**Background**

Laboratory staff who fill microplates with a multichannel pipette need an open reagent reservoir with a lid. It stands beside the plate, often in a crowded safety cabinet. Reagents are dear, so little may be left behind. Some users wash and autoclave the set; others throw it away after one use.

**Goals**

- Hold 60 mL, with marks every 5 mL; the 60 mL mark is right within 2%.
- Spill nothing at 60 mL when tilted 6° in any direction.
- Let 12 tips at 9 mm pitch (99 mm between outer centres) reach the bottom together, with at least 4 mm from the outer tip centres to the end walls. The tips stand 40 mm clear of the pipette head.
- Leave no more than 1 mL when the liquid is 2 mm deep, the point where tips begin to draw air.
- Let one hand take the lid off within 10 mm of lift, without raising the empty base.
- Five nested bases stand no more than 70 mm high, five stacked lids no more than 40 mm. Both come apart without sticking.

**Constraints**

- Footprint: 155 x 62 mm at most.
- Mass of base and lid: 26 g at most.
- The base takes 10 N from the tips on its bottom, and doesn't tip when 10 N presses down anywhere on the edge of its mouth.
- Use from 0 °C; autoclaving at 121 °C for 20 minutes with the lid on.
- Water, detergent, 70% ethanol and dilute bleach.
- Surfaces that face the liquid are smooth, without moulding scars.
- The empty set survives a fall of 900 mm from the bench.
- Volume: 200,000 sets a year.
- The maker is a clean-room plastics moulder. Its tools open in one straight line, without side actions, and hand work is limited to trimming feeds, inspection and packing.

## Design

## What the liquid and the hand ask for

The liquid weighs only 0.6 N. The hard loads come from the user: 10 N through the tips, and 10 N on the edge of the mouth. The second is over ten times the weight of a full reservoir, so weight can't keep it upright; the foot must.

A 6° tilt towards a corner of a mouth about 121 x 38 mm raises the liquid there by 63.7 x tan 6° = 6.7 mm. That is the least freeboard.

## 1. A V floor under steep sides

A flat floor as wide as this basin's lower part, 29.5 x 111 mm, leaves 6.5 mL at 2 mm of depth. A round floor of 15 mm radius still leaves about 2.2 mL. Both miss the 1 mL limit.

A V sloping at 38°, with a 2 mm radius at its root, leaves 0.87 mL (7.8 mm² x 111 mm). At 30° it would leave 1.0 mL, with nothing in hand.

A V that runs straight up to the rim is the simpler shape. In the same mouth and depth it holds only about 43 mL below the 6.7 mm freeboard, so it would have to grow, and the mass limit leaves little for that. I therefore stop the V at a knee 14 mm above the bench and carry on with sides leaning 12.5°. The V holds 19 mL, and the other 41 mL fill 10.9 mm above the knee. The 60 mL level is 24.9 mm above the bench, 9.1 mm under the 34 mm rim.

The basin is 31 mm deep, so tips with 40 mm free reach the root with 9 mm to spare under the pipette head. The root is undivided and runs straight for 109 mm between its end radii. That leaves 5.2 mm beyond each outer tip centre.

## 2. A skirt folded down from the rim

A V can't stand by itself. With a mouth 44 mm wide outside, an empty trough on a foot of half-width b tips when 10 x (22 - b) exceeds 0.17 x b, so a foot under the basin would have to be 43 mm wide. That is wider than the basin is at its knee. Two end legs could be wide enough, but the hand would then squeeze the basin itself.

I fold the wall over at the rim and bring it down outside as a skirt, flared 8° a side. The foot measures 138.6 x 55.6 mm and stands 5.8 mm outside the rim all round. A downward push on the rim always falls inside it.

The lowest 6.5 mm of the skirt steps out by 1 mm as a foot band. The root's underside hangs 2.2 mm above the bench, so the reservoir stands on its outer edge and can't rock on its middle.

## 3. Webs that also set the nesting height

Twelve webs tie basin to skirt under the rim: three on each long side, one in each end and one in each corner. They are 0.6 mm thick at the root, thinner than the 0.8 mm wall, to limit sink marks.

The same webs stop nested troughs from wedging. With 8° of flare, 0.8 mm walls touch at a pitch of 0.8 / tan 8° = 5.7 mm. The webs reach 6.5 mm below the rim's top and land on the next rim before that, leaving 0.11 mm between skirts on each side. Six ribs inside the foot band land on the step below at the same pitch. Five troughs stand 34 + 4 x 6.5 = 60 mm high.

This fixes the wall too: at 0.91 mm the skirts would touch. A 1 mm wall would also bring the set to about 29 g.

## 4. Marks that don't catch the tips

Near the top, 5 mL is only 1.2 mm of height. In one column the marks, each 1.2 mm high, would all but run together, so the tens stand on one side of the right end wall and the fives on the other. The crests in each column then lie at least 2.5 mm apart.

A plain lane 6 mm wide lies between them, so a tip that touches the end wall slides down to the root. Each mark rises 0.15 mm proud of the leaning wall without an undercut, and is bevelled above its crest so that it drains.

## 5. A loose lid

A snap lid holds better, but the empty trough weighs only 0.17 N, and any useful snap would lift it. A seal would also hinder steam in the autoclave. The lid therefore rests on the rim by its own 0.06 N.

Its wall reaches 7.2 mm down outside the skirt with 0.5 mm of play a side. The wall follows the flare, so the gap opens as the lid rises and can't jam. Two lugs on each long side carry the next lid at 6.5 mm pitch.

## 6. Material and moulding

Polystyrene is clear, but softens near 100 °C. Polycarbonate stands the heat, but at its density the same set weighs about 31 g. Uncoloured medical polypropylene stands 121 °C and the cleaning liquids, and bends where polystyrene cracks. It is milky, so the marks are read from above.

At 200,000 sets a year both pieces are injection moulded. A formed sheet would thin towards the root and couldn't carry the webs.

- **Trough:** the tool parts at the foot's edge. One half forms basin and skirt, the other the underside. The 2.8 mm rim leaves about 1.4 mm of steel between the two walls at its thinnest. A hot tip feeds a pad under the middle of the root, so the plastic spreads evenly and the scar stays off the wetted side. The path to the foot at the ends is about 124 mm, or 155 wall thicknesses, which calls for an easy-flowing grade.
- **Lid:** the tool parts at the wall's edge. The hot tip feeds the floor of a 0.5 mm dimple on top.

No parts are bought in; the heated nozzles belong to the tools.

## Making

1. Mould both pieces and let them cool lying flat.
2. Trim the trough's feed back to its pad, 1.8 mm above the bench.
3. Inspect for short fills, flash and rocking; sample for leaks and volume.

## Assembly

1. Stand the trough on its foot.
2. Lower the lid over the rim, either way round, until the panel rests.
3. For packing, nest the troughs and stack the lids separately.

## Check against the brief

| Target | Verdict |
|---|---|
| 60 mL, 5 mL marks, 2% | Met in the geometry: corner radii take about 0.1 mL off at 60 mL. Moulded pieces to be tested by weighing |
| No spill at 6° | Met: about 8° towards a corner, the worst direction |
| 12 tips, 4 mm at the ends, 40 mm reach | Met: 5.2 mm; 31 mm deep |
| 1 mL left at 2 mm | Met: 0.87 mL |
| Lid off one-handed, within 10 mm | Met with a light pinch: clear after 7.2 mm; 0.06 N against the trough's 0.17 N. A hard pinch at the wall's edge could close the 0.5 mm of play and grip the trough; to be tested |
| Five bases 70 mm, five lids 40 mm | Met: 60 and 34 mm. Free parting to be tested, as the gaps are only 0.11 mm |
| 155 x 62 mm | Met: 138.6 x 55.6 mm |
| 26 g | Met: about 23 g (320 cm² of wall x 0.08 cm x 0.9 g/cm³) |
| 10 N on the bottom | To be tested; the root should give about 0.1 mm |
| 10 N on the mouth's edge | Met for tipping: the foot lies 5.8 mm outside |
| Autoclave and cleaning liquids | Material suits; warping and rocking after cycles to be tested |
| 900 mm fall | To be tested, also near 0 °C, where polypropylene loses toughness |
| Smooth, unscarred inside | Met for the feeds, which are both on outer faces; the lid must be pushed off its core by the wall's edge, not by its ceiling, and the trough by its foot's edge. Not shown for the webs: at three quarters of the wall's thickness they may sink lines into the basin above the 60 mL level. Trial mouldings must be checked, and the webs thinned if they do |
| Straight-pull tools, little hand work | Met: no side actions; only trimming, inspection and packing by hand |

The thin skirt is the main trade-off. A firm 5 N pinch at mid-height may bow each long side in by about 2 mm, and by 4 mm at the foot. It should spring back, but users will feel it. The webs show as faint lines through the milky wall.

The loose lid falls off if the set is tipped far, and doesn't stop spills. Its feed must break at the dimple's floor: a stub longer than 0.5 mm would stand above the panel.

design.py (build123d, millimetres) builds the pieces and their assembly, and ends with product, the parts list, where each made piece names the folder of its shop programs. Its other words: bodies: what moves as one, the first standing still; joints: a tree, each at 0 in the pose drawn; after: joints that move first; loose: taken away before the rest moves; stops: copies that meet at the end of a range; order: each copy with the way it comes from, and how far; show: about six seconds of the product at work; carries: the load of its use; yearly: how many are made in a year; spec: the ratings, loads, sizes and flows of such a product; turn: leaves its place by turning.

FILE: design.py
"""60 mL V-bottom reagent reservoir with a loose lid: two mouldings in natural medical PP."""
from math import acos, cos, degrees, radians, tan

from build123d import *


WALL = 0.8  # thin enough for nested walls to stand 0.1 apart at their stops
DRAFT = 8  # skirt, foot band and lid
TICK_DRAFT, WEB_DRAFT = 1, 0.5

# Skirt and foot band
RIM_L, RIM_W, HEIGHT = 127, 44, 34
RIM, RIM_R, CORNER_R = 2.8, 1.4, 2
BAND_H, BAND_STEP, BAND_R, NOOK_R = 6.5, 1, 0.6, 0.3

# Basin: steep sides down to the knee, then the V
SIDE_LEAN, END_LEAN = 12.5, 9.5
KNEE_Z, END_R = 14, 1
V_SLOPE, KNEE_R, ROOT_R = 38, 4, 2
CAPACITY = 60  # mL

# Graduations inside the right end: tens behind and fives in front of a plain lane, down which tips slide to the root
TICK_ML, TICK_LONG, TICK_SHORT, TIP_LANE = 5, 6, 3, 6
TICK_RAMP, TICK_BEVEL = 1, 0.3  # under and over the crest

# Webs, which show as thin lines through the smooth walls: a nested trough stands with them on the rim and step of the one below
RIB_PITCH, WEB_T, WEB_H = 35, 0.6, BAND_H
WEB_R, TOE = 0.2, 0.2

# Gate pad under the middle of the root
PAD_D, PAD_H, PAD_DRAFT = 2, 0.4, 20

# Lid
LID_H = 8
LID_PLAY = 0.5  # a side over the skirt
LUG_PITCH, LUG_D, LUG_H, LUG_DRAFT = 85, 5, 6.5, 3
DIMPLE_D = 5.5
DIMPLE_H, DIMPLE_DRAFT = 0.5, 60

LEAN, YAW, LID_ALONG, LID_AWAY = 51, -48, 31, 78.9

MOUTH_L, MOUTH_W = RIM_L - 2 * RIM, RIM_W - 2 * RIM
KNEE_Y = MOUTH_W / 2 - (HEIGHT - KNEE_Z) * tan(radians(SIDE_LEAN))
ROOT_Z = KNEE_Z - KNEE_Y * tan(radians(V_SLOPE))
FLOOR_Z = ROOT_Z + ROOT_R / cos(radians(V_SLOPE)) - ROOT_R  # lowest line of the rounded root
PAD_Z = FLOOR_Z - WALL - PAD_H
SEAT_Z = HEIGHT + WALL - LID_H  # lower edge of the closed lid


def flare(z):
    """How far the skirt stands outside the rim at height z."""
    return (HEIGHT - z) * tan(radians(DRAFT))


def half_length(z):
    """Of the basin, inside."""
    return MOUTH_L / 2 - (HEIGHT - z) * tan(radians(END_LEAN))


def half_width(z):
    """Of the basin, inside."""
    return min((z - ROOT_Z) / tan(radians(V_SLOPE)), KNEE_Y + (z - KNEE_Z) * tan(radians(SIDE_LEAN)))


def level(ml, dz=0.01):
    """The height to which so much liquid fills the basin."""
    z = ROOT_Z
    while ml > 0:
        z += dz
        ml -= 4 * half_length(z) * half_width(z) * dz / 1000
    return z


LID_Y = RIM_W / 2 + flare(SEAT_Z) + LID_PLAY + WALL  # half the lid's width at its edge


def skirt(out, bottom, top, edge_r=0):
    """A drafted block between two heights, whose sides lie so far outside the skirt."""
    grow = 2 * (flare(bottom) + out)
    with BuildPart() as block:
        with BuildSketch(Plane.XY.offset(bottom)):
            Rectangle(RIM_L + grow, RIM_W + grow)
        extrude(amount=top - bottom, taper=DRAFT)
        fillet(block.edges().group_by(Axis.Z)[1], CORNER_R + out)
        if edge_r:
            fillet(block.edges().group_by(Axis.Z)[-1], edge_r)
    return block.part


def basin(out=0):
    """The room for the liquid, grown by out and carried on past the rim."""
    top = HEIGHT + 2
    with BuildPart() as room:
        with BuildSketch(Plane.YZ) as section:
            side = [(half_width(z), z) for z in (KNEE_Z, top)]
            Polygon((0, ROOT_Z), *side, *[(-y, z) for y, z in reversed(side)], align=None)
            fillet(section.vertices().group_by(Axis.Y)[1], KNEE_R)
            fillet(section.vertices().group_by(Axis.Y)[0], ROOT_R)
            if out:
                offset(amount=out, kind=Kind.INTERSECTION)
        extrude(amount=RIM_L / 2, both=True)
        with BuildSketch(Plane.XZ):
            end = [(half_length(z) + out / cos(radians(END_LEAN)), z) for z in (0, top - 1)]
            Polygon(*end, *[(-x, z) for x, z in reversed(end)], align=None)
        extrude(amount=RIM_W / 2, both=True, mode=Mode.INTERSECT)
        fillet([e for e in room.edges() if abs(e.center().X) > RIM_L / 4 and e.center().Z < HEIGHT], END_R + out)
    return room.part


def tick(ml):
    """A line whose crest marks the level: it rises from the wall so that it draws, and is bevelled above so that it drains."""
    z = level(ml) - TICK_RAMP
    length, side = (TICK_SHORT, -1) if ml % (2 * TICK_ML) else (TICK_LONG, 1)
    with BuildPart() as line:
        with BuildSketch(Plane.XY.offset(z)):
            with Locations((half_length(z) + WALL / 2, side * (TIP_LANE + length) / 2)):
                Rectangle(WALL, length)
        extrude(amount=TICK_RAMP + TICK_BEVEL, taper=TICK_DRAFT)
        chamfer(line.edges().group_by(Axis.Z)[-1], TICK_BEVEL)
    return line.part


def underside():
    """The open room between basin and skirt, less the webs that stand in it."""
    with BuildPart() as room:
        # Foot band, with three ribs of even width a side under its step
        add(skirt(BAND_STEP - WALL, 0, BAND_H - WALL, NOOK_R))
        with BuildSketch(Plane.XY.offset(BAND_H)):
            with GridLocations(RIB_PITCH, 0, 3, 1):
                Rectangle(WEB_T, 2 * RIM_W)
        extrude(amount=-BAND_H, taper=WEB_DRAFT, mode=Mode.SUBTRACT)
        fillet(room.edges(Select.NEW).filter_by(lambda edge: edge.center().Z > WALL), WEB_R)
        add(skirt(-WALL, 0, HEIGHT - WALL))
        add(basin(WALL), mode=Mode.SUBTRACT)
        fillet(room.edges().group_by(Axis.Z)[-1], RIM_R - WALL)
        # Webs tie basin to skirt: three a side, one in each end and one in each corner
        with BuildSketch(Plane.XY.offset(HEIGHT)):
            with GridLocations(RIB_PITCH, 0, 3, 1):
                Rectangle(WEB_T, 2 * RIM_W)
            Rectangle(2 * RIM_L, WEB_T)
            for way in (1, -1):
                with Locations((MOUTH_L / 2, way * MOUTH_W / 2), (-MOUTH_L / 2, -way * MOUTH_W / 2)):
                    Rectangle(2 * WEB_H, WEB_T, rotation=way * 45)
        extrude(amount=-WEB_H, taper=WEB_DRAFT, mode=Mode.SUBTRACT)
        fillet(room.edges(Select.NEW), WEB_R)
    return room.part


def make_trough():
    with BuildPart() as trough:
        add(skirt(BAND_STEP, 0, BAND_H, BAND_R))
        add(skirt(0, 0, HEIGHT))
        ledge = trough.faces().filter_by(Plane.XY).sort_by(Axis.Z)[1]
        fillet(ledge.inner_wires().edges(), NOOK_R)
        add(basin(), mode=Mode.SUBTRACT)
        fillet(trough.edges().group_by(Axis.Z)[-1], RIM_R)
        add([tick(ml) for ml in range(TICK_ML, CAPACITY + 1, TICK_ML)])
        add(underside(), mode=Mode.SUBTRACT)
        # The toes of the foot ribs clear the nook of the trough below
        chamfer(trough.edges().group_by(Axis.Z)[0].filter_by(Axis.X).group_by(SortBy.LENGTH)[0], TOE)
        # The gate lands on a pad, which keeps its scar out of the root's wall
        with BuildSketch(Plane.XY.offset(PAD_Z)):
            Circle(PAD_D / 2)
        extrude(amount=PAD_H + WALL / 2, taper=-PAD_DRAFT)
    return trough.part


def make_lid():
    lowered = Pos(0, 0, -SEAT_Z)
    with BuildPart() as lid:
        add(lowered * skirt(LID_PLAY + WALL, SEAT_Z, HEIGHT + WALL, RIM_R))
        # Two stacking lugs a side, which run out into the drafted wall
        with BuildSketch():
            with GridLocations(LUG_PITCH, 2 * LID_Y - LUG_D, 2, 2):
                Circle(LUG_D / 2)
        extrude(amount=LUG_H, taper=LUG_DRAFT)
        add(lowered * skirt(LID_PLAY, SEAT_Z, HEIGHT, RIM_R - WALL), mode=Mode.SUBTRACT)
        # The gate breaks at the floor of a dimple, so that its scar stays under the panel's face
        with BuildSketch(Plane.XY.offset(LID_H - WALL)):
            Circle(DIMPLE_D / 2 + WALL)
        extrude(amount=-DIMPLE_H, taper=DIMPLE_DRAFT)
        with BuildSketch(Plane.XY.offset(LID_H)):
            Circle(DIMPLE_D / 2)
        extrude(amount=-DIMPLE_H, taper=DIMPLE_DRAFT, mode=Mode.SUBTRACT)
    return lid.part


leaning = Rot(0, 0, YAW) * Pos(LID_ALONG, LID_AWAY) * Rot(-LEAN, 0, 0) * Pos(0, -LID_Y)
half_lean, half_yaw = radians(LEAN / 2), radians(YAW / 2)
SWING = 2 * degrees(acos(cos(half_lean) * cos(half_yaw)))
swing_axis = Vector(1, tan(half_yaw), -tan(half_yaw) / tan(half_lean)).normalized()
shift = (Pos(0, 0, SEAT_Z) * leaning.inverse()).position
SHUT = shift.dot(swing_axis) / swing_axis.Z
chord = shift - Vector(0, 0, SHUT)
swing_centre = (chord + swing_axis.cross(chord) / tan(radians(SWING / 2))) / 2

if __name__ == "__main__":
    assembly = Compound(children=[
        Location() * make_trough(),  # Trough-1
        leaning * make_lid(),  # Lid-1
    ])

LID_N, TROUGH_N, LIQUID_N = 0.06, 0.17, 0.59  # weights
FULL_N = TROUGH_N + LIQUID_N
TIPS_N, ROOT_SAG = 10, 0.1  # a row of tips pressed on the root, and how far it gives
# The level lid is pinched across its width, the leaning one by its upper wall
lid_side, lid_end, lid_upper = (list((leaning * Pos(x, way * (LID_Y - WALL), LID_H / 2)).position)
                                for x, way in ((0, 1), (RIM_L / 2 - 10, 1), (RIM_L / 2 - 10, -1)))
skirt_side = [RIB_PITCH / 2, -RIM_W / 2 - flare(HEIGHT / 2), HEIGHT / 2]
DEPTH = HEIGHT - FLOOR_Z

product = {
    "name": "60 mL V-bottom reagent reservoir with lid",
    "yearly": 200000,
    "pieces": {  # natural PP is milky and only half see-through
        "Trough": {"folder": "trough", "material": "PP medical", "finish": "frosted clear plastic"},
        "Lid": {"folder": "lid", "material": "PP medical", "finish": "frosted clear plastic"},
    },
    "bodies": {"trough": ["Trough-1"], "lid": ["Lid-1"]},
    # Nothing guides the lid: it lifts right off, and shuts either way round
    "joints": [{"name": "lid", "type": "turn-slide", "on": "trough", "moves": "lid", "loose": True,
                "at": list(swing_centre), "about": list(swing_axis), "axis": [0, 0, 1],
                "range": {"turn": [0, SWING], "slide": [SHUT, 0]}, "after": {"lid.turn": SWING}}],
    "stops": [{"joint": "lid.slide", "at": SHUT, "between": ["Lid-1", "Trough-1"]}],
    "order": [{"put": ["Trough-1"]}, {"put": ["Lid-1"], "from": list(Plane(leaning).z_dir), "travel": 40}],
    "show": [{"move": {"lid.turn": SWING}, "seconds": 1.5}, {"move": {"lid.slide": SHUT}, "seconds": 1.5},
             {"move": {"lid.slide": SHUT}, "seconds": 0.8},
             {"move": {"lid.slide": 0}, "seconds": 1.2}, {"move": {"lid.turn": 0}, "seconds": 1.2}],
    "carries": [{"on": ["Trough-1"], "newtons": LIQUID_N + TIPS_N}],
    "spec": {
        "grams": 23, "use": "indoor, wet", "drop_mm": 900,
        "wetted": ["Trough-1", "Lid-1"], "meets": ["water", "ethanol", "bleach", "autoclave"], "range_c": [0, 121],
        "mates": [],  # the maker's own sizes; the undivided root takes any pitch of tips
        "loads": [{"on": "Trough-1", "newtons": TIPS_N, "way": [0, 0, -1], "at": [0, 0, FLOOR_Z]}],
        "acts": [
            {"act": "lift a trough off the stack", "mate": "nested trough", "from": 0, "to": HEIGHT - WEB_H, "grip": "Trough-1", "at": skirt_side,
             "by": ["its own weight"], "curve": [[0, TROUGH_N], [HEIGHT - WEB_H, TROUGH_N]], "source": "worked"},
            {"act": "plate lid", "joint": "lid.slide", "from": SHUT, "to": 0, "grip": "Lid-1", "at": lid_side,
             "hold": "Trough-1", "by": [["Lid-1", "Trough-1"]], "curve": [[SHUT, LID_N], [0, LID_N]], "source": "worked"},
            {"act": "lean the lid aside", "joint": "lid.turn", "from": SWING, "to": 0, "grip": "Lid-1", "at": lid_end,
             "hold": "Trough-1", "by": [], "curve": [[SWING, -0.02], [SWING / 2, -0.03], [0, -0.04]], "source": "worked"},
            # The hand grips the pipette; the trough takes its push and the bench holds it
            {"act": "dip the tips to the root", "mate": "tip 200", "from": 0, "to": DEPTH, "grip": "Trough-1", "at": [0, 0, FLOOR_Z],
             "hold": "Trough-1", "by": ["the root stops the tips"], "curve": [[0, 0], [DEPTH - ROOT_SAG, 0], [DEPTH, TIPS_N]], "source": "worked"},
            {"act": "swing the lid back", "joint": "lid.turn", "from": 0, "to": SWING, "grip": "Lid-1", "at": lid_upper,
             "hold": "Trough-1", "by": [], "curve": [[0, 0.07], [SWING / 2, 0.06], [SWING, 0.03]], "source": "worked"},
            {"act": "put the lid on", "joint": "lid.slide", "from": 0, "to": SHUT, "grip": "Lid-1", "at": lid_side,
             "hold": "Trough-1", "by": [["Lid-1", "Trough-1"]], "curve": [[0, -LID_N], [SHUT, -LID_N]], "source": "worked"},
            {"act": "lift", "mate": "bench", "from": 0, "to": HEIGHT, "grip": "Trough-1", "at": skirt_side,
             "by": ["the weight of trough and liquid"], "curve": [[0, FULL_N], [HEIGHT, FULL_N]], "source": "worked"},
        ],
    },
}
